**Monitor light bar: product brief**

**Who and why**
- People who work or play at a screen in the evening need light on the desk without glare on the display.
- They also want soft coloured light on the wall behind the screen.
- The product is a USB light bar that sits on the monitor's top edge and takes no desk space.

**Volume**
- 50,000 a year.

**Fit**
- Monitors 5 to 38 mm thick at the top edge.
- Hangs no more than 7 mm below the top edge in front.
- Fitted with the fingers, without tools. Leaves no marks.
- Pressing the controls or setting the angle must not shift it.

**Size and mass**
- At most 550 mm wide.
- Packs down to at most 130 mm deep and 130 mm high.
- At most 750 g without its cable.

**Light**
- At least 700 lux on the desk, 450 mm below the bar.
- Over 600 × 400 mm of desk, the darkest spot has at least 60% of the average.
- At most 10% of the white light goes to the screen's side.
- White adjustable from 3000 K or warmer to 6000 K or cooler.
- The user can swing the beam through at least 30°, and it stays where it is put.

**Use**
- Brightness, white tone and coloured light are set on the bar, by touch, at one end.
- The light lifts off its mount with one pull of 10 to 25 N and goes back one way round only.

**Power**
- Detachable USB-C cable with a plug body up to 12.35 × 6.5 mm.
- 5 V, never more than 1 A.

**Environment**
- Dry indoor desk.

**Open**
- Processes and suppliers.

# The design

**What the brief sets**

The lamp weighs about 6.5 N and stands on an edge as narrow as 5 mm. I size the clamp for 10 N at the jaw. A key near the end of a bar half a metre long has a lever of almost 200 mm on the mount, so the mount must resist slewing as well as weight.

**Gripping 5 to 38 mm**

1. **A folding leg for the coarse setting, a screw for the fine one.** A screw alone would need 33 mm of travel, or 33 turns at 1 mm pitch. The plate would also have to grow by about 25 mm, which takes the packed depth from 111 to about 136 mm, over the limit. With a hinged leg, 10 mm of screw travel is enough for the opening, though not yet for a safe hold on thick monitors. With the leg square, the gap runs from 13.4 down to 3.4 mm. For thicker monitors the user opens the leg.

2. **The hinge holds by friction.** A free hinge would swing away from the jaw's thrust. Two bought torque inserts of 0.25 N m each serve as hinge pins and give 0.5 N m. On the thickest monitors the pad bears up to 44 mm below the hinge axis: 10 N × 0.044 m = 0.44 N m. So neither insert may fall below 0.44 / 2 = 0.22 N m through tolerance or wear, which its supplier has yet to confirm.

3. **A jaw brings the thrust up to the lip.** A foot pressing on the dial's axis would bear 46 mm below the monitor's top edge, while the lip ends 5.5 mm below it. That couple, about 0.4 N m, would tip a 6.5 N lamp off. The jaw reaches 41.5 mm from the screw's axis towards the hinge. On thin monitors its pad lies flat from about 7 mm below the edge, almost opposite the lip.

4. **An M6 spindle with 1 mm pitch.** Its lead angle is about 3.4°, so it locks itself. A steel collar and nylon washer take the thrust. Two ears in the cup's slots stop the foot from turning.

5. **A counterweight in the leg.** The bar hangs in front of the lip. A sintered steel ring, 60 mm across and 14.5 mm high, adds about 190 g behind it. By estimate this puts the centre of mass 11 mm behind the lip with the leg square.

**A long bar on a small mount**

6. **Magnets hold, a wedge locates.** Two 8 × 4 mm magnets pull about 7.7 N each on a steel keeper. On a flat seat their friction resists only about 15.4 N × 0.2 × 6 mm = 18 N·mm, while 1 N on the key, 193.5 mm out, gives 194 N·mm. So the collar's foot is a wedge with 10° flanks that seat without play. Two cut corners let it in one way round only. The wedge's friction raises the pull-off above the magnets' 15.4 N. Magnets of 10 × 4 mm, at about 12 N each, would bring it to about 30 N, which is 5 N too much.

7. **The round tube turns in a collar.** The tube is 24.6 mm across in a 25 mm bore. An acetal shoe presses on it under two springs: 2.3 N/mm × 3.5 mm = 8 N each. With friction of 0.2 at the shoe and at the bore opposite, the tube holds about 16 N × 2 × 0.2 × 12.3 mm = 79 N·mm.

8. **The USB bezel is also the stop.** It stands 2 mm proud of the tube, in the collar's slot. It ends the 35° swing both ways and keeps the tube from sliding lengthwise.

**Light on the desk, not on the screen**

9. **A lopsided mirror behind a clear lens.** A plain diffuser leaning 15° away from the screen would still send (1 − sin 15°)/2 = 37% of its light to the screen's side. Instead, the mirror wall nearer the screen cuts the LED row's centre off at about 15° from the reflector's axis, and the bar's 15° lean brings that edge to vertical. The other wall opens at 34°. A frosted lens would blur the cut-off, so the lens is clear.

10. **Series strings for the white LEDs.** Forty-eight LEDs in parallel at 25 mA would draw 1.2 A. One step-up driver switches its whole current between four warm strings of six and four cool ones, too fast to see: 0.2 A × 17.7 V = 3.5 W, or about 0.85 A at the inlet after losses. Two drivers of 0.1 A, one for each white, would halve the light at fully warm or fully cool.

11. **An aluminium tube rather than plastic half-shells.** The LED strip needs a path for its heat. If half the tube's 0.037 m² skin sheds 5 W at 10 W/m²K, it runs about 27 K above the room. A 1.2 mm web carries the strip and keeps coloured light out of the white beam.

12. **Colour from the back.** Two diffusing windows, each 183 mm long, face up and towards the wall. A grid of low prisms blends the colour LEDs.

**Making 50,000 a year**

- **Tube and lens:** extruded and sawn. The tube is then milled and hard anodised.
- **Top plate, leg, seat, collar:** die-cast in A380 aluminium with draft, all but the seat with slides. The hinge holes and collar bore are reamed.
- **Covers and windows:** moulded in polycarbonate, so that they weld together ultrasonically.
- **Reflectors:** moulded in polycarbonate at an 8° slant, so that the inward wall draws, then metallised.
- **Jaw, foot, cup, sole, dial parts, key, bezel and end parts:** moulded in ABS with even walls. The shoe is acetal.
- **Spindle:** cold-headed, thread rolled.
- **Keeper:** blanked from soft steel.
- **Shoe springs:** coiled.
- **Boards:** FR4, etched, placed and reflowed.
- **Counterweight:** pressed and sintered, with all holes along the press.
- **Pads:** EPDM. The flat ones are die-cut; the jaw's is moulded, with a round edge for thick monitors.
- **Bought:** torque inserts, magnets, encoder, switch, USB-C socket, M6 insert, E-clip, washer and screws.

**Assembly**

1. Tape the LED strip to the web and put the key in from inside. Slide in the control board and plug in the strip's harness through a cover opening.
2. Fit the reflectors and slide in the lens.
3. Fit the encoder in its plug, screw on both plugs and plug in the encoder. Add roller and end cap.
4. Slide the collar on from the end away from the key, which stands too proud to pass the bore. Bond the bezel in through the slot.
5. Weld the windows to their covers and snap them in. Add shoe, springs and keeper.
6. Build the leg: spindle, clip and dial parts above; foot, counterweight and cup below; then jaw and pad.
7. Fit seat, magnets, sole and pads to the top plate. Bring in the leg and press in the torque inserts.
8. Seat the bar and test it lit.

**Check against the brief**

The model that follows lacks two changes asked for below: the sliding plate, and the reworked LED spacing and mirror. Both hold up its release, above all the sliding plate, without which the lamp can fall.

- **Monitors 5 to 38 mm:** met for the opening; the hold on thick ones is judged below. The jaw closes to 3.4 mm empty, which leaves 1.6 mm for play and give, and opens past 38 mm.
- **At most 7 mm below the top edge:** met. The lip hangs 5.5 mm, the seat's lowest corner 5.7 mm.
- **Fitted without tools:** met, by leg and dial.
- **No marks:** to be tested. Rubber pads bear on top, front and back.
- **Not shifted by use:** to be tested on thin monitors, missed on thick ones. On monitors over about 20 mm the pad bears about 20 to 40 mm below the edge. By estimate the lamp starts to tip at 6 to 8 N of jaw force unless the pads grip. This is the price of the short screw. The top plate must slide out by 38 − 13.4 ≈ 25 mm, in locked steps under 10 mm, so that the leg stays square; this adds parts and mass.
- **Width:** met, 498 mm.
- **Packed size:** met as modelled, 111 mm deep and 117 mm high. Pushed in, the sliding plate has 130 − 111 = 19 mm of depth and 130 − 117 = 13 mm of height to spare.
- **Mass:** met as modelled, 660 g. The sliding plate may add at most 750 − 660 = 90 g.
- **700 lux:** to be tested in every white tone. With 0.1 A for each white, fully warm or fully cool would give only an estimated 410 lux. The one driver gives either white the whole 0.2 A: 2 × 410 = 820 lux at the brightest place, at about 3.5 W. The LEDs' loss at 50 mA each and the reworked mirror may together cost 820 − 700 = 120 lux, to be measured; beyond that, LEDs with more lumens per watt are needed.
- **Evenness 60%:** missed. The estimate is 48%. LED spacing and mirror must be reworked by ray tracing to light the darkest spots, at some cost to the brightest.
- **Light to the screen's side, at most 10%:** to be tested, estimated at 5%.
- **3000 to 6000 K:** met by ordering 2700 K and 6500 K LEDs.
- **Beam swing 30°:** met, 35°. Holding the angle is to be tested.
- **Controls at one end:** met for the place. Key and roller are both at the right end. The firmware must still let the key switch the roller between brightness, white tone and colour.
- **Pull-off 10 to 25 N:** to be tested, estimated at 30 N × 15.4/24 = 19 N. I keep the wedge, because without it the bar slews, and use the smaller magnets instead. Their weaker hold against key presses, tilting and knocks has to be tested.
- **One way round:** met.
- **USB-C plug:** met. The opening is 12.8 × 6.8 mm.
- **1 A:** to be tested. Full white is estimated at 0.85 A. Full colour adds 0.42 A, so the firmware holds the colours to what the white leaves of 0.95 A. At full white that is 0.95 − 0.85 = 0.1 A, about a quarter of full colour, and the desk keeps its light. For full colour the user dims the white to 0.5 A: 0.5 + 0.42 = 0.92 A. The desk then gets only about 820 × 0.5/0.85 = 480 lux.
- **Dry indoor desk:** met. The aluminium is painted or anodised, keeper and spindle are zinc-plated, and nothing needs a seal.

design.py (build123d, millimetres) builds the pieces and their assembly, and ends with product, the parts list, where each made piece names the folder of its shop programs. Its other words: bodies: what moves as one, the first standing still; joins: how the copies of a body hold; joints: a tree, each at 0 in the pose drawn; holds_by: the pair that keeps a setting, or hand, or load; stops: copies that meet at the end of a range; couples: gears, screws, belts and cables; cables: drawn only; order: each copy with the way it comes from, and how far; show: about six seconds of the product at work; stands: false if it is held, hung or bolted down; mounted: what a wall, door or bench holds; yearly: how many are made in a year; spec: the ratings, loads, sizes and flows of such a product. Part 1 of 2:

FILE: design.py
"""Monitor light bar: a tilting lamp tube in a magnetic buckle, on a folding clamp with a screw foot."""
from math import asin, cos, degrees, radians, sin, sqrt, tan

from build123d import *


DRAFT, CAST_DRAFT, CAST_FILLET = 0.6, 2, 0.8
FROM_BASE = (Align.CENTER, Align.CENTER, Align.MIN)
FROM_TOP = (Align.CENTER, Align.CENTER, Align.MAX)

# Tube: x along it, z square to its web
WIDTH, END_L = 498, 10
TUBE_L = WIDTH - 2 * END_L
COLLAR_BORE, TUBE_PLAY, TUBE_WALL = 25, 0.4, 1.3
TUBE_R = (COLLAR_BORE - TUBE_PLAY) / 2
TUBE_IN = TUBE_R - TUBE_WALL
ROLL, TILT = 15, 35  # the beam leans away from the screen by ROLL, and tilts on by TILT
WEB_TOP, WEB_T = -2.6, 1.2
WEB_UNDER = WEB_TOP - WEB_T
RAIL_Y, RAIL_TOP, RAIL_PLAY = 9.6, 1.2, 0.2
CHANNEL_W, MOUTH_W = 10.4, 12.4
GROOVE_W, GROOVE_H, GROOVE_Z = 14.2, 1.2, -8.5
PORT_Y, PORT_Z, PORT_D, PORT_SLIT = 7.2, -5.4, 1.8, 1  # for ISO 1478 ST2.2 screws
NOTCH_L, NOTCH_W, NOTCH_R = 15, 10, 3  # room in the web for encoder and wires
END_PLAY = 0.4
COAT = 0.04  # room for the hard anodising where shoe and key bear on the tube

# Rear covers and colour windows
COVER_L, COVER_X, COVER_LEAN, LAND_Z = 193, 126.5, 25, 7.5
WINDOW_L, WINDOW_Y, COVER_W = 183, -3.8, 19
GRID, GRID_ROWS, GRID_FROM, GRID_TO = 1.3, 10, -17.4, 46
GRID_DEPTH, ROW_DEPTH = 0.25, 0.2
FLANGE_T, FLANGE_W, COVER_PLAY, WINDOW_PLAY = 1, 2, 0.6, 0.4
CATCH_Y, CATCH_Z = 7.6, 6.7  # ribs that the covers snap under
RIDGE_H = 0.4  # the 90 degree energy director on the window's flange, drawn as moulded: it melts into the cover
HOOK_L, HOOK_PITCH, HOOKS, HOOK_T, HOOK_Z, BARB, BARB_PLAY = 8, 42, 5, 1, 4.9, 0.4, 0.15

# Boards and optics
BOARD_L, BOARD_W, BOARD_T = TUBE_L - 2 * END_PLAY, 21, 1.2
BOARD_NOTCH_L, BOARD_NOTCH_W = 5.5, 11
STRIP_L, STRIP_W, STRIP_T = 460, 10, 0.8  # thin, so that its tape and the reflectors' glue leave the lens room to slide in
WIRE_X, WIRE_PITCH = -228, 2.2
HEADER_X, HEADER_H, HEADER_PITCH = 217.5, 4.3, 1  # JST SH headers, reached through the cover openings
LED_PITCH, LED_Y, OPENINGS, OPENING_L, OPENING_W = 16, 2, 12, 13.6, 3.6
REFLECTOR_L, REFLECTOR_X, REFLECTOR_LEAN, ROOF_T, PEG_HOLE = 195, 127.5, 8, 1.1, 1.8
REFLECTOR_OUT = [(-4.3, -5.1), (-0.8, 0), (5.05, 0), (4.6, -4.95)]
REFLECTOR_IN = [(3.5, -5.4), (3.85, -ROOF_T), (-0.2, -ROOF_T), (-3.2, -5.5)]
LENS_L, LENS_R, LENS_T, LENS_PLAY = TUBE_L - 1.2, TUBE_R - 0.2, 1, 0.15  # sunk, so that the collar never rubs it

# Key, socket and ends
KEY_X, KEY_Z, KEY_L, KEY_W, KEY_R, KEY_PROUD, KEY_PLAY = 193.5, 2.6, 26, 7.5, 1.35, 1, 0.15
KEY_BACK, KEY_STEP, KEY_CORE, EAR_L, EAR_W, EAR_Z = -8.8, 0.4, 9, 2, 3, 2.9
KEY_TRAVEL, SWITCH_TRAVEL = 0.35, 0.45  # the switch clicks at 0.2, and the key meets the board's edge before it bottoms
KEY_FLOAT, SWITCH_TIP = 0.35, 2.05  # the key floats between plunger and tube, so that it never holds the switch down
SOCKET_Y, SOCKET_H = 5.7, 7.5
USB_MOUTH, USB_SHELL, USB_TONGUE = (8.34, 2.56), (8.94, 3.16), (6.69, 0.7)  # USB Type-C receptacle
PLUG_ROOM = (12.8, 6.8)  # for the USB Type-C plug body of 12.35 x 6.5
BEZEL_L, BEZEL_W, BEZEL_R, BEZEL_RIM, BEZEL_PROUD, BEZEL_PLAY = 15, 9, 2.9, 0.7, 2, 0.1
BEZEL_Z, BEZEL_FLOOR, SOCKET_CUT, KEY_CUT = 5.6, 7, 2, 8
PLUG_T, CAP_END_D, CAP_WALL, ROLLER_GAP = 2, 18, 1.4, 0.4
ENCODER_W, ENCODER_L, ENCODER_PITCH, TAG_L, TAG_Z, LUG_W = 9, 5, 2.5, 3, 4, 1.8
BUSH_D, BUSH_PITCH, BUSH_L, BUSH_NUT_AF, BUSH_NUT_H = 7, 0.75, 4.5, 10, 2  # the encoder's M7 x 0.75 bush
PLUG_HOLE, PLUG_SCREW_HEAD, PUSH_FIT = BUSH_D + 0.2, 4.4, 0.08
CAP_BARB, CAP_SLIT = 0.35, 2
SHAFT_D, SHAFT_FLAT, SHAFT_L = 6, 4.5, 6.4  # the encoder's standard 6 mm D shaft, ordered short

# Buckle: z from the foot to the tube's axis
COLLAR_D, COLLAR_L, COLLAR_CHAMFER, SLOT_L, SLOT_CHAMFER = 31.5, 60, 2, 16.8, 0.7
BUCKLE_LEAN, BAR_RISE = 30, 18
BASE_L, BASE_W, BASE_R, BASE_Z, KEEPER_T, KEEPER_SCREW_X = 41, 14, 2, -18.5, 1.5, 16
FLANK_TAPER, END_TAPER, BASE_CUT, SEAT_PLAY = 10, 25, 5, 0.2  # the flanks seat without play, the ends lead in
SHOE_L, SHOE_W, SHOE_Z, SPRING_X, SPIGOT_L = 19.6, 6, -14, 6, 1.5
SPRING_D, SPRING_WIRE, SPRING_FREE, SPRING_L = 5, 0.5, 8, SHOE_Z - BASE_Z
SEAT_L, SEAT_RIM_Y, SEAT_RIM_Z = 48, 9.6, -13.4
KEEPER_Z, KEEPER_GAP, SEAT_Z, SEAT_WEB = BASE_Z - KEEPER_T, 0.2, -26, 1.5
SEAT_FLOOR = KEEPER_Z - KEEPER_GAP
MAGNET_D, MAGNET_T, MAGNET_X = 8, 4, 6  # about 7.7 N each across the keeper's gap

# Clamp: z = 0 at the hinge's axis
ARM_W, ARM_EDGE, SEAM = 50, 1.3, 0.4
HINGE_Y, PLATE_L, LEG_L = 74.5, 54, 49.5
ARM_T, SKIN, RIB, LIP_T = 10, 2, 2.2, 3
KNUCKLE_R, BARREL_R, BARREL_L, HINGE_GAP, STOP_R, FOLD = 7.5, 5.5, 27.8, 0.5, 10.5, 90
TORQUE_D, TORQUE_PIN, TORQUE_L, TORQUE_X, KNURL = 10, 6, 10, 14.5, 0.03  # the hinge's two torque inserts
BRACKET_W, BRACKET_L = 6, 11
SOLE, SOLE_T, SOLE_SCREW_PITCH, SOLE_SCREW_HEAD = (49, 42), 2, 22, 5.6
PAD_T, PAD_R, TOP_PAD, LIP_PAD = 1.5, 2, (46, 40), (46, 5)
LIP_DROP = 5.5  # below the monitor's top edge, within a thin bezel
HOUSING_D, RING_D, RING_H, DIAL_PLATE_D = 68, 46, 5, 36
HOUSING_RIM, HUB_D, HUB_Z, DIAL_SCREW_R, CUP_SCREW_R = 1.2, 21, 6, 8, 22
CUP_H, CUP_FLOOR, CUP_CHAMFER, SLEEVE_TOP, SLEEVE_END = 17, 2.5, 3, 2, -24
WEIGHT_D, WEIGHT_BORE = 60, 33.5
FOOT_D, FOOT_PLAY, FOOT_EAR_W, FOOT_EAR_H, STROKE, FOOT_RIB, FOOT_WEB = 28, 0.25, 9, 3.5, 10, 1.5, -7.5
JAW_R, JAW_H, JAW_WALL, JAW_RIB_X, JAW_SCREW_Y = 15, 9, 1.8, 8, 9.8
TOE, TOE_R, TOE_T, TOE_DROP = (44, 14), 3, 3, 8  # the jaw's toe comes so close under the hinge that it faces the lip
JAW_SCREW, JAW_PILOT, JAW_HOLE, JAW_HEAD_ROOM = (2.9, 9.5), 2.3, 3.2, 6  # ST2.9
DIAL_D, DIAL_H, DIAL_RIBS, DISH_D, DISH_H, CROSS_L, CROSS_W = 24, 7, 60, 14.5, 1.8, 15, 4
SCALE_R, SCALE_SPAN, SIGN_ANGLE, SIGN_L, MARK_W, MARK_DEPTH = 25.5, 48, 32, 3, 0.8, 0.25
TRACK_R, TRACK_W, TRACK_DEPTH, ARC_W, ARC_SPAN = 15, 2.6, 0.6, 1.2, 112
DIMPLE_D, DIMPLE_DEPTH = 3.6, 0.6  # room in leg and dial for the gate marks of dial plate and cross bar
SPINDLE_D, PITCH, SPINDLE_TIP, SPINDLE_AF, SPINDLE_HEX_Z, SPINDLE_TOP = 6, 1, -14.5, 5, 11.8, 17.3  # M6
WASHER_T, THRUST_D, THRUST_T = 1.6, 12, 1.5
CLIP_D, CLIP_OUTER, CLIP_T, CLIP_Z = 5, 11, 0.7, ARM_T + 0.4  # DIN 6799 clip
SMALL_SCREW, CUP_SCREW = (2.5, 0.45), (3, 0.5)  # diameter and pitch
SMALL_HOLE, CUP_HOLE = 2.9, 3.4
SOLE_TAP, CUP_TAP = (5.4, 7), (6, 7.7)  # depth of thread and drill
INSERT_D, INSERT_L, INSERT_Z, INSERT_BOSS = 7, 8, 1.4, 12.4  # M6 heat-set insert
JOURNAL_D = SPINDLE_D - 0.1
FOOT_TOP = HUB_Z - WASHER_T - THRUST_T
DIAL_Z = ARM_T + SKIN + 1.6
LIP_H = SOLE_T + PAD_T + LIP_DROP
SOLE_Y = LIP_T - PLATE_L + SOLE[1] / 2
FOOT_END = SLEEVE_END - 0.5
TOE_Y = TOE_DROP + TOE[1] / 2 - LEG_L

HINGE = Pos(0, HINGE_Y, JAW_H + TOE_T - FOOT_END)
HOUSING = HINGE * Pos(0, LEG_L, 0)
BUCKLE_ON_PLATE = Pos(0, -HINGE_Y, BAR_RISE) * Rot(BUCKLE_LEAN, 0, 0)
BUCKLE = HINGE * BUCKLE_ON_PLATE
BAR = BUCKLE * Rot(-BUCKLE_LEAN - ROLL, 0, 0)
DIAL_SCREWS = [(p.position.X, p.position.Y) for p in PolarLocations(DIAL_SCREW_R, 3, 90)]
CUP_SCREWS = [(p.position.X, p.position.Y) for p in PolarLocations(CUP_SCREW_R, 3, 30)]
SIDES = (1, -1)
JAW_SCREWS = [(0, s * JAW_SCREW_Y) for s in SIDES]
SOLE_SCREWS = [(0, SOLE_Y + s * SOLE_SCREW_PITCH / 2) for s in SIDES]


def lean(height, angle=DRAFT):
    """How far a drafted face moves over that height."""
    return height * tan(radians(angle))


def turned(y, z, angle):
    """A point of a section, turned about x."""
    return y * cos(radians(angle)) - z * sin(radians(angle)), y * sin(radians(angle)) + z * cos(radians(angle))


def spun(*points):
    """The solid that an outline of (r, z) sweeps about z."""
    with BuildPart() as body:
        with BuildSketch(Plane.XZ):
            Polygon(*points, align=None)
        revolve(axis=Axis.Z)
    return body.part


def along_x(points, length):
    """An outline of (y, z), drawn out evenly to both sides."""
    with BuildPart() as body:
        with BuildSketch(Plane.YZ):
            Polygon(*points, align=None)
        extrude(amount=length / 2, both=True)
    return body.part


def drafted(length, width, radius, z, height, taper, y=0, blend=0):
    """A rounded block that starts at z and narrows by its taper; blend rounds the edges where it starts."""
    with BuildPart() as body:
        with BuildSketch(Plane.XY.offset(z)):
            with Locations((0, y)):
                RectangleRounded(length, width, radius)
        extrude(amount=height, taper=taper)
        if blend:
            fillet(body.edges().filter_by_position(Axis.Z, z - 0.01, z + 0.01), blend)
    return body.part


# ---------------------------------------------------------------- the bar


def tube_section():
    with BuildSketch() as room:
        Circle(TUBE_IN)
        split(bisect_by=Plane.XZ.offset(-WEB_TOP), keep=Keep.BOTTOM)
        with Locations([(s * (RAIL_Y + 2), RAIL_TOP - 3) for s in SIDES]):
            Rectangle(4, 6, mode=Mode.SUBTRACT)
        with Locations([Rot(0, 0, -COVER_LEAN) * Pos(s * (CATCH_Y + 2), CATCH_Z + 2) for s in SIDES]):
            Rectangle(4, 4, mode=Mode.SUBTRACT)
        with Locations((0, -BOARD_T / 2)):
            Rectangle(BOARD_W + 3 * RAIL_PLAY, BOARD_T + 2 * RAIL_PLAY)
    with BuildSketch() as section:
        Circle(TUBE_R)
        add(room.sketch, mode=Mode.SUBTRACT)
        for width, top in ((CHANNEL_W, WEB_UNDER), (MOUTH_W, GROOVE_Z)):
            with Locations((0, top)):
                Rectangle(width, TUBE_R, align=(Align.CENTER, Align.MAX), mode=Mode.SUBTRACT)
        with Locations((0, GROOVE_Z)):
            Rectangle(GROOVE_W, GROOVE_H, mode=Mode.SUBTRACT)
        with Locations((0, PORT_Z)):
            Rectangle(2 * PORT_Y, PORT_SLIT, mode=Mode.SUBTRACT)
            with GridLocations(2 * PORT_Y, 0, 2, 1):
                Circle(PORT_D / 2, mode=Mode.SUBTRACT)
    return section.sketch


def make_tube():
    section = tube_section()
    with BuildPart() as tube:
        with BuildSketch(Plane.YZ):
            add(section)
        extrude(amount=TUBE_L / 2, both=True)
        with Locations([Rot(-COVER_LEAN, 0, 0) * Pos(s * COVER_X, 0, LAND_Z) for s in SIDES]):
            Box(COVER_L, 2 * TUBE_R, TUBE_R, align=FROM_BASE, mode=Mode.SUBTRACT)
        add(drafted(BEZEL_L + 2 * BEZEL_PLAY, BEZEL_W + 2 * BEZEL_PLAY, BEZEL_R + BEZEL_PLAY, SOCKET_CUT, TUBE_R, 0, SOCKET_Y), mode=Mode.SUBTRACT)
        with BuildSketch(Plane.XZ.offset(KEY_CUT)):
            with Locations((KEY_X, KEY_Z)):
                RectangleRounded(KEY_L + 2 * KEY_PLAY, KEY_W + 2 * KEY_PLAY, KEY_R + KEY_PLAY)
        extrude(amount=TUBE_R, mode=Mode.SUBTRACT)
        with BuildSketch(Plane.XY.offset(WEB_UNDER)):
            with GridLocations(TUBE_L, 0, 2, 1):
                RectangleRounded(2 * NOTCH_L, NOTCH_W, NOTCH_R)
        extrude(amount=WEB_T, mode=Mode.SUBTRACT)
    return tube.part


def arch(inner, outer, length):
    """A length of the tube's wall, above the lands that the covers lie on."""
    with BuildPart() as shell:
        with BuildSketch(Plane.YZ):
            Circle(outer)
            Circle(inner, mode=Mode.SUBTRACT)
            with Locations((0, LAND_Z)):
                Rectangle(COVER_W, TUBE_R, align=(Align.CENTER, Align.MIN), mode=Mode.INTERSECT)
        extrude(amount=length / 2, both=True)
    return shell.part


def hooks(side):
    """Barbs that catch under the tube's ribs."""
    root, tip, ledge = CATCH_Y - 0.05, CATCH_Y + BARB, CATCH_Z - BARB_PLAY
    outline = [(root + HOOK_T, LAND_Z), (root, LAND_Z), (root, ledge), (tip, ledge), (tip, ledge - 0.3), (root - 0.2, HOOK_Z), (root - HOOK_T, HOOK_Z), (root - HOOK_T - 0.1, LAND_Z + 1.9)]
    hook = along_x([(side * y, z) for y, z in outline], HOOK_L)
    return [place * hook for place in GridLocations(HOOK_PITCH, 0, HOOKS, 1)]


def make_rear_cover():
    with BuildPart() as cover:
        add(arch(TUBE_IN, TUBE_R, COVER_L - COVER_PLAY))
        with Locations((0, WINDOW_Y, 0)):
            Box(WINDOW_L + WINDOW_PLAY, 2 * TUBE_R, 2 * TUBE_R + 1, align=(Align.CENTER, Align.MIN, Align.MIN), mode=Mode.SUBTRACT)
        add(hooks(-1))
    return cover.part


def prism_grid():
    """The window's face: rows of low prisms that blend the colour LEDs."""
    count, step = int(WINDOW_L / GRID), (GRID_TO - GRID_FROM) / GRID_ROWS / 2
    rows = [turned(0, TUBE_R - ROW_DEPTH * (1 - row % 2), -GRID_FROM - row * step) for row in range(2 * GRID_ROWS + 1)]
    y, z = rows[0]
    teeth = [(WINDOW_L * (k / count - 1) / 2, z - GRID_DEPTH * (1 - k % 2)) for k in range(2 * count + 1)]
    with BuildPart() as grid:
        with BuildLine(Plane.YZ):
            Polyline(*rows)
        with BuildSketch(Plane.XZ.offset(-y)):
            Polygon((WINDOW_L / 2, z - 0.8), (-WINDOW_L / 2, z - 0.8), *teeth, align=None)
        sweep(normal=(0, 1, 0))
    return grid.part


def energy_director():
    """A ridge along the middle of the window's flange and over both its ends, where the ultrasonic weld starts."""
    x, y, foot = (WINDOW_L + FLANGE_W) / 2, WINDOW_Y - FLANGE_W / 2, RIDGE_H + 0.1
    section = [(-foot, TUBE_IN + RIDGE_H - foot), (foot, TUBE_IN + RIDGE_H - foot), (0, TUBE_IN + RIDGE_H)]
    front, rear = (degrees(asin(at / TUBE_IN)) for at in (y, CATCH_Y - FLANGE_W))
    with BuildPart() as ridge:
        with BuildSketch(Plane.XZ.rotated((-front, 0, 0))):
            with GridLocations(2 * x, 0, 2, 1):
                Polygon(*section, align=None)
        revolve(axis=-Axis.X, revolution_arc=rear - front)
        add(Rot(-front, 0, 0) * along_x(section, 2 * x))
    return ridge.part


def make_colour_window():
    inner, floor = TUBE_IN - FLANGE_T, TUBE_R - GRID_DEPTH - ROW_DEPTH - 0.1
    rim = turned(0, TUBE_R - ROW_DEPTH, -GRID_TO)[0] - 0.1
    with BuildPart() as window:
        for outer, length, front, rear in ((TUBE_IN, WINDOW_L + 2 * FLANGE_W, WINDOW_Y - FLANGE_W, CATCH_Y), (floor, WINDOW_L, WINDOW_Y + 0.05, COVER_W), (TUBE_R, WINDOW_L, rim, COVER_W)):
            with BuildPart():
                add(arch(inner, outer, length))
                with Locations((0, front, 0)):
                    Box(COVER_L, rear - front, COVER_W, align=(Align.CENTER, Align.MIN, Align.MIN), mode=Mode.INTERSECT)
        add(hooks(1))
        add(prism_grid())
        add(energy_director())
    return window.part


def lens_section():
    side, ear = MOUTH_W - 2 * LENS_PLAY, GROOVE_H - 0.2
    with BuildSketch() as room:
        Circle(LENS_R - LENS_T)
        Rectangle(side - 2, 2 * TUBE_R, mode=Mode.INTERSECT)
    with BuildSketch() as section:
        Circle(LENS_R)
        with Locations((0, GROOVE_Z)):
            Rectangle(side, TUBE_R, align=(Align.CENTER, Align.MAX), mode=Mode.INTERSECT)
            Rectangle(GROOVE_W - 2 * LENS_PLAY, ear)
        add(room.sketch, mode=Mode.SUBTRACT)
    return section.sketch


def make_lens():
    section = lens_section()
    with BuildPart() as lens:
        with BuildSketch(Plane.YZ):
            add(section)
        extrude(amount=LENS_L / 2, both=True)
    return lens.part


def make_reflector():
    """A mirror trough that throws the light away from the screen, through the clear lens."""
    with BuildPart() as reflector:
        add(along_x(REFLECTOR_OUT + REFLECTOR_IN, REFLECTOR_L))
        with BuildSketch():
            with Locations((0, LED_Y)):
                with GridLocations(LED_PITCH, 0, OPENINGS, 1):
                    RectangleRounded(OPENING_L, OPENING_W, 0.3)
        extrude(amount=2 * ROOF_T, dir=(0, *turned(0, -1, -REFLECTOR_LEAN)), mode=Mode.SUBTRACT)
        with Locations((0, LED_Y, 0)):
            Cone(PEG_HOLE / 2 - 0.1, PEG_HOLE / 2 - 0.25, STRIP_T - 0.2, align=FROM_BASE)
    return reflector.part


def make_led_strip():
    with BuildPart() as strip:
        Box(STRIP_L, STRIP_W, STRIP_T, align=FROM_BASE)
        with Locations([(s * REFLECTOR_X, -LED_Y) for s in SIDES]):
            Hole(PEG_HOLE / 2)
    return strip.part


def make_control_board():
    with BuildPart() as board:
        with BuildSketch():
            Rectangle(BOARD_L, BOARD_W)
            with GridLocations(BOARD_L, 0, 2, 1):
                RectangleRounded(2 * BOARD_NOTCH_L, BOARD_NOTCH_W, 1, mode=Mode.SUBTRACT)
        extrude(amount=BOARD_T)
    return board.part

def make_key():
    with BuildPart() as ears:
        with Locations((0, KEY_BACK, EAR_Z)):
            Box(KEY_L + 2 * EAR_L, 3, EAR_W, align=(Align.CENTER, Align.MAX, Align.CENTER))
        with Locations((0, KEY_FLOAT, 0)):
            Cylinder(TUBE_IN - COAT, 2 * KEY_L, rotation=(0, 90, 0), mode=Mode.INTERSECT)
    with BuildPart() as key:
        back = Plane.XZ.offset(-KEY_BACK)
        with BuildSketch(back):
            with Locations((0, KEY_Z)):
                RectangleRounded(KEY_L, KEY_W, KEY_R)
        extrude(amount=6, taper=DRAFT)
        Cylinder(TUBE_R + KEY_PROUD, 2 * KEY_L, rotation=(0, 90, 0), mode=Mode.INTERSECT)
        add(ears.part)
        with Locations((0, -BOARD_W / 2 - KEY_TRAVEL, KEY_STEP)):  # the step that stops on the board's edge
            Box(2 * KEY_L, KEY_W, KEY_W, align=(Align.CENTER, Align.MIN, Align.MAX), mode=Mode.SUBTRACT)
        with BuildSketch(back):
            with Locations([(s * (KEY_CORE / 2 + 1.5), (KEY_STEP + KEY_Z + KEY_W / 2) / 2) for s in SIDES]):
                RectangleRounded(KEY_CORE, KEY_Z + KEY_W / 2 - KEY_STEP - 2.4, 0.6)
        extrude(amount=2.2, mode=Mode.SUBTRACT)
    return key.part


def plug_room():
    return drafted(*PLUG_ROOM, 2, BEZEL_FLOOR, TUBE_R, -DRAFT, SOCKET_Y)

def make_socket_bezel():
    """Lines the socket's opening, and is the lug that ends the tilt in the collar's slot."""
    with BuildPart() as bezel:
        add(drafted(BEZEL_L + 2 * BEZEL_RIM, BEZEL_W + 2 * BEZEL_RIM, BEZEL_R + BEZEL_RIM, BEZEL_Z, TUBE_R, DRAFT, SOCKET_Y))
        Cylinder(TUBE_R, COLLAR_L, rotation=(0, 90, 0), mode=Mode.SUBTRACT)
        add(drafted(BEZEL_L, BEZEL_W, BEZEL_R, TUBE_R + 0.5, BEZEL_Z - TUBE_R - 0.5, DRAFT, SOCKET_Y))
        Cylinder(TUBE_R + BEZEL_PROUD, COLLAR_L, rotation=(0, 90, 0), mode=Mode.INTERSECT)
        add(plug_room(), mode=Mode.SUBTRACT)
        with BuildSketch():
            with Locations((0, SOCKET_Y)):
                SlotOverall(*(size + 0.3 for size in USB_SHELL))
        extrude(amount=BEZEL_FLOOR, mode=Mode.SUBTRACT)
    return bezel.part


def make_end_plug():
    with BuildPart() as plug:
        Cylinder(TUBE_R, PLUG_T, align=FROM_BASE)
        chamfer(plug.edges().sort_by(Axis.Z)[0], 0.25)
        with Locations((0, 0, PLUG_T)):
            CounterSinkHole(PLUG_HOLE / 2, PLUG_HOLE / 2 + CAP_BARB, counter_sink_angle=90)
        Box(LUG_W + 0.1, ENCODER_W / 2 + 0.2, PLUG_T, align=(Align.CENTER, Align.MIN, Align.MIN), mode=Mode.SUBTRACT)  # for the encoder's lug
        with Locations([(s * PORT_Y, PORT_Z, PLUG_T) for s in SIDES]):
            CounterSinkHole(1.2, PLUG_SCREW_HEAD / 2, counter_sink_angle=90)
    return plug.part


def cap_shell(gap):
    """The cone that ends the bar, with z = 0 on the end plug."""
    top, base, tip = END_L - PLUG_T, TUBE_R - 0.2, CAP_END_D / 2
    return spun((base - CAP_WALL, gap), (base, gap), (base, gap + 0.4), (tip + 0.15, top - 0.4), (tip - 0.3, top), (0, top), (0, top - CAP_WALL), (tip - 0.8, top - CAP_WALL))


def make_end_cap():
    """Its spigot is slit into four fingers, which press in the end plug's hole and snap behind it."""
    bush, barb, top = (PLUG_HOLE + PUSH_FIT) / 2, PLUG_HOLE / 2 + CAP_BARB, END_L - PLUG_T - CAP_WALL
    ledge, tip = -PLUG_T - BARB_PLAY, -PLUG_T - 2
    with BuildPart() as cap:
        add(cap_shell(0))
        add(spun((bush - 0.9, tip), (bush - 0.3, tip), (barb, ledge - 0.3), (barb, ledge), (bush, ledge), (bush, 0), (barb, 0), (barb + 0.1, top), (bush - 1, top)))
        with PolarLocations(0, 2, 45, 180):
            add(drafted(2 * barb + 2, CAP_SLIT, 0.3, tip, top - tip, DRAFT), mode=Mode.SUBTRACT)
    return cap.part


def d_section(play=0):
    with BuildSketch() as section:
        Circle(SHAFT_D / 2 + play)
        split(bisect_by=Plane.YZ.offset(SHAFT_FLAT - SHAFT_D / 2 + play), keep=Keep.BOTTOM)
    return section.sketch


def make_roller():
    """Pushes on to the encoder's D shaft, clear of its nut."""
    top, hub, start, bore = END_L - PLUG_T - CAP_WALL, SHAFT_D / 2 + 1.2, BUSH_L - PLUG_T + ROLLER_GAP, d_section(-PUSH_FIT / 2)
    with BuildPart() as roller:
        add(cap_shell(ROLLER_GAP))
        add(spun((0, start), (hub, start), (hub + 0.1, top), (0, top)))
        with BuildSketch():
            add(bore)
        extrude(amount=SHAFT_L, mode=Mode.SUBTRACT)
    return roller.part


# ---------------------------------------------------------------- the buckle


def collar_slot():
    """Passes the plug, keys the tube lengthwise, and stops the socket bezel at both ends of the tilt."""
    front, rear, far = SOCKET_Y - BEZEL_W / 2 - BEZEL_RIM, SOCKET_Y + BEZEL_W / 2 + BEZEL_RIM, COLLAR_D
    start = -BUCKLE_LEAN - ROLL
    y, z = turned(rear, sqrt((COLLAR_BORE / 2)**2 - rear**2), start - TILT)
    outline = [turned(front, 0, start), turned(front, far, start), (far, z - lean(far - y, CAST_DRAFT)), (0, z + lean(y, CAST_DRAFT))]
    with BuildPart() as slot:
        with BuildSketch():
            Polygon(*[(s * (SLOT_L / 2 + lean(at - y, 1)), at) for s, at in ((1, -1), (1, 2 * far), (-1, 2 * far), (-1, -1))], align=None)
        extrude(amount=far, both=True)
        add(along_x(outline, far), mode=Mode.INTERSECT)
        fillet(slot.edges().filter_by(lambda e: abs(e.center().X) > 1 and abs(e.tangent_at().Y) > 0.6), 1.5)
    return slot.part


def base_outline(z, play=0):
    """The collar's foot at that height. Its front corners are cut, so that it seats one way round only."""
    x, y = BASE_L / 2 + lean(z - BASE_Z, END_TAPER) + play, BASE_W / 2 + lean(z - BASE_Z, FLANK_TAPER)
    return [(x, y), (-x, y), (-x, BASE_CUT - y), (BASE_CUT - x, -y), (x - BASE_CUT, -y), (x, BASE_CUT - y)]


def base_wedge(bottom, play=0):
    with BuildPart() as wedge:
        for z in (bottom, BASE_Z + 8):
            with BuildSketch(Plane.XY.offset(z)) as level:
                Polygon(*base_outline(z, play), align=None)
                fillet(level.vertices(), BASE_R)
        loft(ruled=True)
    return wedge.part


def make_collar(bore=True):
    with BuildPart() as collar:
        Cylinder(COLLAR_D / 2, COLLAR_L, rotation=(0, 90, 0))
        chamfer(collar.edges().filter_by(GeomType.CIRCLE), COLLAR_CHAMFER)
        add(base_wedge(BASE_Z))
        add(drafted(SHOE_L + 0.8, SHOE_W + 0.8, 1.4, BASE_Z, 8, CAST_DRAFT), mode=Mode.SUBTRACT)
        add(collar_slot(), mode=Mode.SUBTRACT)
        chamfer(collar.edges(Select.LAST).filter_by(lambda e: abs(Vector(0, (e @ 0.5).Y, (e @ 0.5).Z).length - COLLAR_D / 2) < 0.01 and abs((e @ 0.5).X) < SLOT_L / 2 + 1 and (e @ 0.5).Y > BASE_W / 2 + 1), SLOT_CHAMFER)
        if bore:
            Cylinder(COLLAR_BORE / 2, COLLAR_L, rotation=(0, 90, 0), mode=Mode.SUBTRACT)
            with Locations([(s * KEEPER_SCREW_X, 0, BASE_Z) for s in SIDES]):
                Cylinder(SMALL_SCREW[0] / 2, 8, align=FROM_BASE, mode=Mode.SUBTRACT)
    return collar.part


def make_shoe():
    with BuildPart() as shoe:
        add(drafted(SHOE_L, SHOE_W, 1, SHOE_Z, 3, 0))
        Cylinder(TUBE_R + COAT, COLLAR_L, rotation=(0, 90, 0), mode=Mode.SUBTRACT)
        with Locations([(s * SPRING_X, 0, SHOE_Z) for s in SIDES]):
            Cylinder(SPRING_D / 2 - SPRING_WIRE - 0.2, SPIGOT_L, align=FROM_TOP)
    return shoe.part


def make_shoe_spring():
    return ring(SPRING_D - 2 * SPRING_WIRE, SPRING_D, SPRING_L)


KEEPER_OUTLINE = base_outline(KEEPER_Z - 1, 2 * SEAT_PLAY)


def make_keeper():
    with BuildPart() as keeper:
        with BuildSketch() as outline:
            Polygon(*KEEPER_OUTLINE, align=None)
            fillet(outline.vertices(), BASE_R)
        extrude(amount=KEEPER_T)
        with GridLocations(2 * KEEPER_SCREW_X, 0, 2, 1):
            Hole(SMALL_HOLE / 2)
    return keeper.part


SEAT_EDGE = turned(HINGE_Y - PLATE_L, ARM_T - BAR_RISE, -BUCKLE_LEAN)  # it butts on the top plate, which sets the bar square


def make_seat():
    y, z = SEAT_EDGE
    outline = [(-SEAT_L, SEAT_RIM_Z), (SEAT_RIM_Y, SEAT_RIM_Z), (y, z), (y - lean(z - SEAT_Z, BUCKLE_LEAN), SEAT_Z), (-SEAT_L, SEAT_Z)]
    with BuildPart() as seat:
        for height in (SEAT_RIM_Z - z, SEAT_Z - z):
            add(drafted(SEAT_L, 4 * SEAT_RIM_Y, 4, z, height, CAST_DRAFT, SEAT_RIM_Y))
        add(along_x(outline, COLLAR_L), mode=Mode.INTERSECT)
        Cylinder(COLLAR_D / 2 + 0.25, COLLAR_L, rotation=(0, 90, 0), mode=Mode.SUBTRACT)
        add(base_wedge(SEAT_FLOOR, SEAT_PLAY), mode=Mode.SUBTRACT)
        with Locations([(s * MAGNET_X, 0, SEAT_FLOOR) for s in SIDES]):
            Cone(MAGNET_D / 2 + 0.1, MAGNET_D / 2 + 0.25, MAGNET_T, align=FROM_TOP, mode=Mode.SUBTRACT)
        with Locations([(s * KEEPER_SCREW_X, 0, SEAT_FLOOR) for s in SIDES]):
            Cone(2.8, 3, SEAT_FLOOR - SEAT_Z - SEAT_WEB, align=FROM_TOP, mode=Mode.SUBTRACT)
            Hole(SMALL_HOLE / 2)
    return seat.part


# ---------------------------------------------------------------- the clamp

ARM_FLAT = ARM_W / 2 - lean(ARM_T, CAST_DRAFT) - ARM_EDGE
POCKET_W = ARM_W - 2 * (SKIN + lean(ARM_T - SKIN, 2 * CAST_DRAFT))


def arm_bar(start, end):
    """The arm's section from y = start to end, drafted both ways from the hinge's level."""
    half = [(ARM_FLAT, ARM_T), (ARM_FLAT + ARM_EDGE, ARM_T - ARM_EDGE), (ARM_W / 2, 0), (ARM_W / 2 - lean(STOP_R + 1, CAST_DRAFT), -STOP_R - 1)]
    with BuildPart() as bar:
        with BuildSketch(Plane.XZ.offset(-end)):
            Polygon(*half[::-1], *[(-x, z) for x, z in half], align=None)
        extrude(amount=end - start)
    return bar.part


def hexagon(af, height, taper=0):
    with BuildPart() as prism:
        with BuildSketch():
            RegularPolygon(af / 2, 6, major_radius=False)
        extrude(amount=height, taper=taper)
    return prism.part


def on_hinge(side, x=0):
    """A frame on the hinge's axis, with z pointing out to that side."""
    return Rot(0, 90 * side, 0) * Pos(0, 0, x)


def barrel_room():
    """The gap between the top plate's knuckles."""
    return drafted(BARREL_L + HINGE_GAP, 2 * KNUCKLE_R + 6, 1, ARM_T - SKIN, -2 * ARM_T, -1.5, 2)


def make_top_plate(tapped=True):
    heel, under = KNUCKLE_R + 1, ARM_T - SKIN
    lip = lambda z: (LIP_T - PLATE_L - lean(under - z, CAST_DRAFT), z)
    side_view = [(-PLATE_L, -LIP_H), lip(-LIP_H), lip(0), (-heel, 0), turned(STOP_R, 0, -FOLD - 20), turned(STOP_R, 0, -FOLD), (0, 0),
                 (0, ARM_T - SEAM), (-SEAM, ARM_T), (SEAM - PLATE_L, ARM_T), (-PLATE_L, ARM_T - SEAM)]
    pocket_l, pocket_w = PLATE_L - LIP_T - heel - RIB, (POCKET_W - 3 * RIB) / 4
    with BuildPart() as bracket:
        with BuildSketch(Plane.XZ.offset(PLATE_L)):
            with Locations((0, 0.1 - LIP_H)):
                RectangleRounded(BRACKET_W, LIP_H + 3, 1.5, align=(Align.CENTER, Align.MIN))
        extrude(amount=BRACKET_L, taper=CAST_DRAFT)
        split(bisect_by=Plane(BUCKLE_ON_PLATE).offset(SEAT_Z), keep=Keep.BOTTOM)
    with BuildPart() as plate:
        add(along_x(side_view, ARM_W))
        Cylinder(KNUCKLE_R, ARM_W, rotation=(0, 90, 0))
        add(arm_bar(-PLATE_L, KNUCKLE_R + 1), mode=Mode.INTERSECT)
        with GridLocations(pocket_w + RIB, 0, 4, 1):
            add(drafted(pocket_w, pocket_l, 1.5, under, -under, -CAST_DRAFT, LIP_T - PLATE_L + pocket_l / 2, CAST_FILLET), mode=Mode.SUBTRACT)
        add(barrel_room(), mode=Mode.SUBTRACT)
        with Locations(SOLE_SCREWS):
            Cone(2.7, 2.7 + lean(under, CAST_DRAFT), under, align=FROM_BASE)
        with GridLocations(2 * KEEPER_SCREW_X, 0, 2, 1):
            add(bracket.part)
        if tapped:
            Cylinder(TORQUE_D / 2, ARM_W, rotation=(0, 90, 0), mode=Mode.SUBTRACT)
            with Locations([BUCKLE_ON_PLATE * Pos(s * KEEPER_SCREW_X, 0, SEAT_Z) for s in SIDES]):
                Cylinder(SMALL_SCREW[0] / 2, 6, align=FROM_TOP, mode=Mode.SUBTRACT)
            with Locations(SOLE_SCREWS):
                add(tapped_hole(*SMALL_SCREW, *SOLE_TAP), rotation=(180, 0, 0), mode=Mode.SUBTRACT)
    return plate.part


def make_sole():
    """Closes the top plate's pockets, and gives the top pad a flat face."""
    with BuildPart() as sole:
        add(drafted(*SOLE, 1, 0, SOLE_T, DRAFT))
        with Locations([(0, s * SOLE_SCREW_PITCH / 2, SOLE_T) for s in SIDES]):
            CounterSinkHole(SMALL_HOLE / 2, SOLE_SCREW_HEAD / 2, counter_sink_angle=90)
    return sole.part


def tapped_hole(d, pitch, thread, depth):
    """A blind hole down from z = 0, with the drill's point at its depth."""
    core = (d - pitch) / 2
    return spun((0, 0), (0, -depth), (core, 0.6 * core - depth), (core, -thread), (d / 2, -thread), (d / 2, 0))


def dimple():
    """A shallow pocket down from z = 0, under the gate of the piece that lies there."""
    r = DIMPLE_D / 2
    return spun((0, 0), (0, -DIMPLE_DEPTH), (r - DIMPLE_DEPTH, -DIMPLE_DEPTH), (r, 0))


def knuckle_room():
    """The room beside the leg's barrel, with z along the hinge."""
    room, end = KNUCKLE_R + HINGE_GAP + 0.1, BARREL_L / 2
    return spun((0, end), (room, end), (room + lean(ARM_W - end, 1), ARM_W), (0, ARM_W))


def make_leg(tapped=True):
    r, under = HOUSING_D / 2, ARM_T - SKIN
    rim, wall = lean(HOUSING_RIM, CAST_DRAFT), lean(under, CAST_DRAFT)
    hinge = Pos(0, -LEG_L, 0)
    with BuildPart() as partition:
        add(spun((r - SKIN, 0), (r, 0), (r + wall, under), (r - SKIN - wall, under)))
        add(arm_bar(-LEG_L, 0), mode=Mode.INTERSECT)
    with BuildPart() as pocket:
        add(drafted(POCKET_W, LEG_L + 4, 1.5, under, -under, -CAST_DRAFT, -LEG_L / 2 - 2, CAST_FILLET))
        add(drafted(BARREL_L, 2 * BARREL_R + 1, 0.5, 0, under, -CAST_DRAFT, -LEG_L), mode=Mode.SUBTRACT)
    with BuildPart() as leg:
        add(along_x([(0, 0), (0, ARM_T), (SEAM - LEG_L, ARM_T), (-LEG_L, ARM_T - SEAM), (-LEG_L, 0)], ARM_W))
        add(arm_bar(-LEG_L, 0), mode=Mode.INTERSECT)
        add(spun((0, 0), (r, 0), (r - rim, HOUSING_RIM), (ARM_FLAT + 0.1, ARM_T), (0, ARM_T)))
        add(spun((0, 0), (r - SKIN, 0), (r - SKIN - rim, HOUSING_RIM / 3), (ARM_FLAT - 0.5, under), (0, under)), mode=Mode.SUBTRACT)
        add(pocket.part, mode=Mode.SUBTRACT)
        add(partition.part)
        with Locations(hinge):
            Cylinder(BARREL_R, BARREL_L, rotation=(0, 90, 0))
        with Locations([hinge * on_hinge(s) for s in SIDES]):
            add(knuckle_room(), mode=Mode.SUBTRACT)
        add(spun((0, HUB_Z), (HUB_D / 2, HUB_Z), (HUB_D / 2 + 0.5, under), (0, under)))
        with Locations(CUP_SCREWS):
            Cone(3, 3 + wall, under, align=FROM_BASE)
        with BuildSketch(Plane.XY.offset(ARM_T)):  # the dial's scale
            SlotArc(Edge.make_circle(SCALE_R, start_angle=270 - SCALE_SPAN / 2, end_angle=270 + SCALE_SPAN / 2), MARK_W)
            with Locations([Rot(0, 0, s * SIGN_ANGLE) * Pos(0, -SCALE_R) for s in SIDES]):
                Rectangle(SIGN_L, MARK_W)
            with Locations(Rot(0, 0, SIGN_ANGLE) * Pos(0, -SCALE_R)):
                Rectangle(MARK_W, SIGN_L)
        extrude(amount=-MARK_DEPTH, mode=Mode.SUBTRACT)
        with Locations([(-x, -y, ARM_T) for x, y in DIAL_SCREWS]):  # one for each way that the dial plate goes on
            add(dimple(), mode=Mode.SUBTRACT)
        if tapped:
            Hole(SPINDLE_D / 2)
            with Locations(hinge):
                Cylinder(TORQUE_PIN / 2, ARM_W, rotation=(0, 90, 0), mode=Mode.SUBTRACT)
            with Locations(DIAL_SCREWS):
                Hole(SMALL_SCREW[0] / 2)
            with Locations(CUP_SCREWS):
                add(tapped_hole(*CUP_SCREW, *CUP_TAP), rotation=(180, 0, 0), mode=Mode.SUBTRACT)
    return leg.part


def make_cup():
    r, bore, floor = HOUSING_D / 2, FOOT_D / 2 + FOOT_PLAY, CUP_FLOOR - CUP_H
    low, sleeve = r - lean(CUP_H, 1.5), lean(SLEEVE_TOP - SLEEVE_END)
    with BuildPart() as cup:
        add(spun((bore - sleeve, SLEEVE_END), (bore - sleeve + SKIN, SLEEVE_END), (bore + SKIN, -CUP_H), (low - CUP_CHAMFER, -CUP_H), (low, CUP_CHAMFER - CUP_H), (r, 0), (r - SKIN, 0), (low - SKIN, floor + 1.5), (low - SKIN - 1.5, floor),
                 (bore + SKIN, floor), (bore + SKIN - sleeve, SLEEVE_TOP), (bore, SLEEVE_TOP)))
        add(drafted(2 * (bore + SKIN) + 2, FOOT_EAR_W + 2 * FOOT_PLAY, 0.2, SLEEVE_TOP - FOOT_EAR_H - STROKE, CUP_H, -DRAFT), mode=Mode.SUBTRACT)
        with Locations([Pos(x, y, -CUP_H) * Rot(180, 0, 0) for x, y in CUP_SCREWS]):
            CounterSinkHole(CUP_HOLE / 2, 6.72 / 2, counter_sink_angle=90)
    return cup.part


def make_counterweight():
    with BuildPart() as weight:
        with BuildSketch():
            Circle(WEIGHT_D / 2)
            Circle(WEIGHT_BORE / 2, mode=Mode.SUBTRACT)
            with Locations(CUP_SCREWS):
                Circle(CUP_HOLE / 2, mode=Mode.SUBTRACT)
        extrude(amount=CUP_H - CUP_FLOOR)
    return weight.part

def make_foot():
    r, wall, under, slope = FOOT_D / 2, 1.8, FOOT_WEB - SKIN, lean(SLEEVE_TOP - FOOT_END)
    boss, insert, bore = INSERT_BOSS / 2, INSERT_D / 2, SPINDLE_D / 2 + 0.2
    with BuildPart() as foot:
        with Locations((0, 0, SLEEVE_TOP)):
            Cylinder(r + SKIN, FOOT_EAR_H, align=FROM_TOP)
            Box(2 * FOOT_D, FOOT_EAR_W, FOOT_EAR_H, align=FROM_TOP, mode=Mode.INTERSECT)
            Cylinder(r - 1, FOOT_EAR_H, align=FROM_TOP, mode=Mode.SUBTRACT)
        add(spun((0, under), (r - 2 * slope - wall, under), (r - slope - wall, FOOT_END), (r - slope, FOOT_END), (r, SLEEVE_TOP), (r - wall, SLEEVE_TOP), (r - wall - slope, FOOT_WEB),
                 (boss + slope, FOOT_WEB), (boss, FOOT_TOP), (0, FOOT_TOP)))
        add(drafted(FOOT_D - wall, FOOT_RIB, 0.4, FOOT_WEB, SLEEVE_TOP - FOOT_WEB, DRAFT))  # carries the spindle's thrust to the ears
        add(spun((0, under), (bore, under), (bore, FOOT_WEB), (insert - 0.15, FOOT_WEB), (insert, INSERT_Z), (insert + 0.3, FOOT_TOP), (0, FOOT_TOP)), mode=Mode.SUBTRACT)
        with Locations([(x, y, FOOT_END) for x, y in JAW_SCREWS]):
            Cone(JAW_SCREW[0], JAW_SCREW[0] + lean(under - FOOT_END), under - FOOT_END, align=FROM_BASE)
            Cone(JAW_PILOT / 2 + 0.05, JAW_PILOT / 2 - 0.1, FOOT_WEB - FOOT_END, align=FROM_BASE, mode=Mode.SUBTRACT)
    return foot.part


def jaw_block(inset, floor):
    """The jaw's outline, so far inside its rim, from that floor up to its open side."""
    with BuildPart() as block:
        with BuildSketch(Plane.XY.offset(floor)) as outline:
            x, toe, heel = TOE[0] / 2 - inset, TOE_Y - TOE[1] / 2 + inset, JAW_R - inset
            half = [(x, toe), (x, TOE_Y + TOE[1] / 2), (heel, 0), (heel, heel)]
            Polygon(*half, *[(-x, y) for x, y in half[::-1]], align=None)
            fillet(outline.vertices().group_by(Axis.Y)[-1], heel - 2)
            fillet(outline.vertices().group_by(Axis.Y)[0], TOE_R - inset)
        extrude(amount=-floor, taper=-1)
    return block.part


def make_jaw():
    """Brings the screw's thrust up from the foot to the monitor's top edge, opposite the lip."""
    floor, boss = SKIN - JAW_H, JAW_HEAD_ROOM / 2 + 1.4
    with BuildPart() as pocket:
        add(jaw_block(JAW_WALL, floor))
        with GridLocations(2 * JAW_RIB_X, 0, 2, 1):
            add(drafted(FOOT_RIB, 2 * LEG_L, 0.4, floor, -floor, 1), mode=Mode.SUBTRACT)
        with Locations([(x, y, floor) for x, y in JAW_SCREWS]):
            Cone(boss + lean(-floor, 1), boss, -floor, align=FROM_BASE, mode=Mode.SUBTRACT)
    with BuildPart() as jaw:
        add(jaw_block(0, -JAW_H))
        add(pocket.part, mode=Mode.SUBTRACT)
        with Locations(JAW_SCREWS):
            Hole(JAW_HOLE / 2)
        with Locations([(x, y, -JAW_H) for x, y in JAW_SCREWS]):
            Cone(JAW_HEAD_ROOM / 2 + lean(-floor, 1), JAW_HEAD_ROOM / 2, -floor, align=FROM_BASE, mode=Mode.SUBTRACT)
    return jaw.part

def make_spindle():
    r, journal, groove = SPINDLE_D / 2, JOURNAL_D / 2, CLIP_Z + CLIP_T + 0.05
    with BuildPart() as spindle:
        add(spun((0, SPINDLE_TIP), (r - 0.5, SPINDLE_TIP), (r, SPINDLE_TIP + 0.5), (r, FOOT_TOP), (THRUST_D / 2, FOOT_TOP), (THRUST_D / 2, FOOT_TOP + THRUST_T), (journal, FOOT_TOP + THRUST_T),
                 (journal, CLIP_Z), (CLIP_D / 2, CLIP_Z), (CLIP_D / 2, groove), (journal, groove), (journal, SPINDLE_HEX_Z), (0, SPINDLE_HEX_Z)))
        with Locations((0, 0, SPINDLE_HEX_Z)):
            add(hexagon(SPINDLE_AF, SPINDLE_TOP - SPINDLE_HEX_Z))
    return spindle.part


def make_cone_ring():
    r, bore, ledge = RING_D / 2, DIAL_PLATE_D / 2, RING_H - SKIN
    with BuildPart() as cone:
        add(spun((r - SKIN, 0), (r, 0), (r, 0.4), (bore + 0.4, RING_H), (bore, RING_H), (bore, ledge), (bore - 2, ledge), (bore - 2, ledge / 2), (r - SKIN - ledge / 2, ledge / 2)))
    return cone.part


def make_dial_plate():
    r, bore, well, ledge = DIAL_PLATE_D / 2 - 0.1, CLIP_OUTER / 2 + 0.15, DIAL_D / 2 + 0.5, RING_H - SKIN
    with BuildPart() as plate:
        add(spun((bore, 0), (well + 1.5, 0), (well + 1.6, ledge), (r, ledge), (r, RING_H), (well + 0.1, RING_H), (well, SKIN), (bore, SKIN)))
        with BuildSketch(Plane.XY.offset(RING_H)):
            Circle(TRACK_R + TRACK_W / 2)
            Circle(TRACK_R - TRACK_W / 2, mode=Mode.SUBTRACT)
            with PolarLocations(0, 3, 90):
                SlotArc(Edge.make_circle(TRACK_R, start_angle=-ARC_SPAN / 2, end_angle=ARC_SPAN / 2), ARC_W, mode=Mode.SUBTRACT)
        extrude(amount=-TRACK_DEPTH, mode=Mode.SUBTRACT)
        with Locations(DIAL_SCREWS):
            Hole(SMALL_HOLE / 2)
    return plate.part


def make_dial():
    r, floor, hub, wall, band, edge, rib = DIAL_D / 2, DIAL_H - DISH_H, 4.5, 1.7, 0.8, 1, 0.35
    hub_end, roof = SPINDLE_HEX_Z - DIAL_Z, SPINDLE_TOP - DIAL_Z
    with BuildPart() as dial:
        with BuildSketch(Plane.XY.offset(band)):
            Polygon(*[turned(r - 0.05 - rib * (k % 2), 0, 180 * k / DIAL_RIBS) for k in range(2 * DIAL_RIBS)], align=None)
        extrude(amount=DIAL_H - edge - band, taper=1)
        Cylinder(r, band, align=FROM_BASE)
        add(spun((0, floor), (DISH_D / 2 - DISH_H, floor), (DISH_D / 2, DIAL_H - edge), (0, DIAL_H - edge)), mode=Mode.SUBTRACT)
        add(spun((DISH_D / 2 - DISH_H, floor), (r - 2 * rib, floor), (r - 2 * rib, DIAL_H - edge), (r - 2 * rib - edge, DIAL_H), (DISH_D / 2, DIAL_H)))
        add(spun((hub, 0), (hub + 0.1, roof), (DISH_D / 2, roof), (DISH_D / 2 + 1.5, floor), (r - wall - 0.1, floor), (r - wall, 1.4), (r - 1.1, 0)), mode=Mode.SUBTRACT)
        Cylinder(hub, -hub_end, align=FROM_TOP)
        with Locations((0, 0, hub_end)):
            add(hexagon(SPINDLE_AF + 0.12, roof - hub_end), mode=Mode.SUBTRACT)
        add(drafted(CROSS_L + 0.2, CROSS_W + 0.2, 0.6, floor, DISH_H, 0), mode=Mode.SUBTRACT)
        with Locations((0, 0, floor)):
            add(dimple(), mode=Mode.SUBTRACT)
    return dial.part


def make_cross_bar():
    with BuildPart() as bar:
        add(drafted(CROSS_L, CROSS_W, 0.5, 0, DISH_H, 0))
        chamfer(bar.edges().group_by(Axis.Z)[-1], 0.3)
    return bar.part


def make_top_pad():
    return drafted(*TOP_PAD, PAD_R, 0, PAD_T, 0)


def make_lip_pad():
    return drafted(*LIP_PAD, PAD_R, 0, PAD_T, 0)


def make_foot_pad():
    """Lies flat on a thin monitor, and bears with its round edge on a thick one."""
    with BuildPart() as pad:
        add(drafted(*TOE, TOE_R, 0, TOE_T, 0))
        fillet(pad.edges().group_by(Axis.Z)[-1], TOE_T - 0.5)
    return pad.part


# ---------------------------------------------------------------- bought parts


def ring(bore, d, height):
    return spun((bore / 2, 0), (d / 2, 0), (d / 2, height), (bore / 2, height))


def pan_screw(d=2.5, length=6, head=5, height=2.1):
    with BuildPart() as screw:
        add(spun((0, -length), (d / 2, -length), (d / 2, 0), (head / 2, 0), (head / 2, 0.9), (0.6 * d, height), (0, height)))
        with Locations((0, 0, height)):
            for angle in (0, 90):
                Box(d, 0.6, 1, rotation=(0, 0, angle), align=FROM_TOP, mode=Mode.SUBTRACT)
    return screw.part


def countersunk_screw(d, length, head, af):
    with BuildPart() as screw:
        add(spun((0, -length), (d / 2 - 0.3, -length), (d / 2, 0.3 - length), (d / 2, (d - head) / 2), (head / 2, 0), (0, 0)))
        add(hexagon(af, -d / 3), mode=Mode.SUBTRACT)
    return screw.part


def torque_insert():
    return ring(TORQUE_PIN - 0.9, TORQUE_D + KNURL, TORQUE_L)


def torque_pin():
    knurl, journal, gap = (TORQUE_PIN + KNURL) / 2, (TORQUE_PIN - 1) / 2, TORQUE_X - BARREL_L / 2
    return spun((0, -gap - TORQUE_L), (knurl - 0.4, -gap - TORQUE_L), (knurl, 1 - gap - TORQUE_L), (knurl, 0), (journal, 0), (journal, TORQUE_L), (0, TORQUE_L))


def encoder_nut():
    with BuildPart() as nut:
        add(hexagon(BUSH_NUT_AF, BUSH_NUT_H))
        Hole(BUSH_D / 2)
    return nut.part


def e_clip():
    with BuildPart() as clip:
        add(ring(CLIP_D, CLIP_OUTER, CLIP_T))
        Box(CLIP_OUTER, 4.1, 2, align=(Align.MIN, Align.CENTER, Align.CENTER), mode=Mode.SUBTRACT)
    return clip.part


def usb_socket():
    with BuildPart() as socket:
        with BuildSketch():
            SlotOverall(*USB_SHELL)
        extrude(amount=SOCKET_H)
        with BuildSketch(Plane.XY.offset(SOCKET_H)):
            SlotOverall(*USB_MOUTH)
        extrude(amount=-6.2, mode=Mode.SUBTRACT)
        Box(*USB_TONGUE, SOCKET_H - 1.7, align=FROM_BASE)
    return socket.part


def switch_body():
    with BuildPart() as body:
        Box(4.5, 2.5, 3.3, align=FROM_BASE)
        with Locations((0, -1.25, 1.7)):
            Box(2.1, 2, 1.3, mode=Mode.SUBTRACT)
    return body.part


def switch_plunger():
    with BuildPart() as plunger:
        with Locations((0, -SWITCH_TIP, 1.7)):
            Box(2, SWITCH_TIP - 0.25 - SWITCH_TRAVEL, 1.2, align=(Align.CENTER, Align.MIN, Align.CENTER))
    return plunger.part


def encoder_body():
    with BuildPart() as body:
        Box(ENCODER_W, ENCODER_W, ENCODER_L, align=FROM_TOP)
        Cylinder(BUSH_D / 2, BUSH_L, align=FROM_BASE)
        Box(LUG_W, ENCODER_W / 2, PLUG_T - 0.5, align=(Align.CENTER, Align.MIN, Align.MIN))
        with Locations([(k * ENCODER_PITCH, TAG_Z, -ENCODER_L) for k in (-1, 0, 1)]):
            Box(1, 0.3, TAG_L, align=FROM_TOP)
        with Locations((0, 0, -PLUG_T)):
            Cylinder(SHAFT_D / 2 + 0.03, BUSH_L + PLUG_T, align=FROM_BASE, mode=Mode.SUBTRACT)
    return body.part


def encoder_shaft():
    section = d_section()
    with BuildPart() as shaft:
        with BuildSketch():
            add(section)
        extrude(amount=SHAFT_L)
        with Locations((0, 0, BUSH_L - PLUG_T)):
            Cylinder(SHAFT_D / 2, BUSH_L + PLUG_T, align=FROM_TOP)
    return shaft.part


ENDS = [BAR * Rot(0, 0, turn) * Location(Plane.YZ.offset(TUBE_L / 2)) for turn in (0, 180)]
COVERS = [BAR * Rot(-COVER_LEAN, 0, 0) * Pos(s * COVER_X, 0, 0) for s in SIDES]
SWITCH_AT = (KEY_X, KEY_BACK + SWITCH_TIP)
FLIP = Rot(180, 0, 0)

if __name__ == "__main__":
    cover, window, reflector, plug, spring = make_rear_cover(), make_colour_window(), make_reflector(), make_end_plug(), make_shoe_spring()
    pan, plug_screw, cup_screw = pan_screw(), countersunk_screw(2.2, 9.5, PLUG_SCREW_HEAD, 1.3), countersunk_screw(3, 22, 6.72, 2)
    sole_screw, jaw_screw = countersunk_screw(2.5, 6, SOLE_SCREW_HEAD, 1.5), pan_screw(*JAW_SCREW, 5.5, 2.4)
    magnet, torque, pin = Solid.make_cylinder(MAGNET_D / 2, MAGNET_T), torque_insert(), torque_pin()
    lip_face = HINGE * Pos(0, LIP_T - PLATE_L, ARM_T - SKIN) * Rot(-90 - CAST_DRAFT, 0, 0)
    assembly = Compound(children=[
        HINGE * make_top_plate(),  # Top plate-1
        HINGE * Pos(0, SOLE_Y, 0) * FLIP * make_sole(),  # Sole-1
        *[HINGE * Pos(x, y, -SOLE_T) * FLIP * sole_screw for x, y in SOLE_SCREWS],  # Sole screw
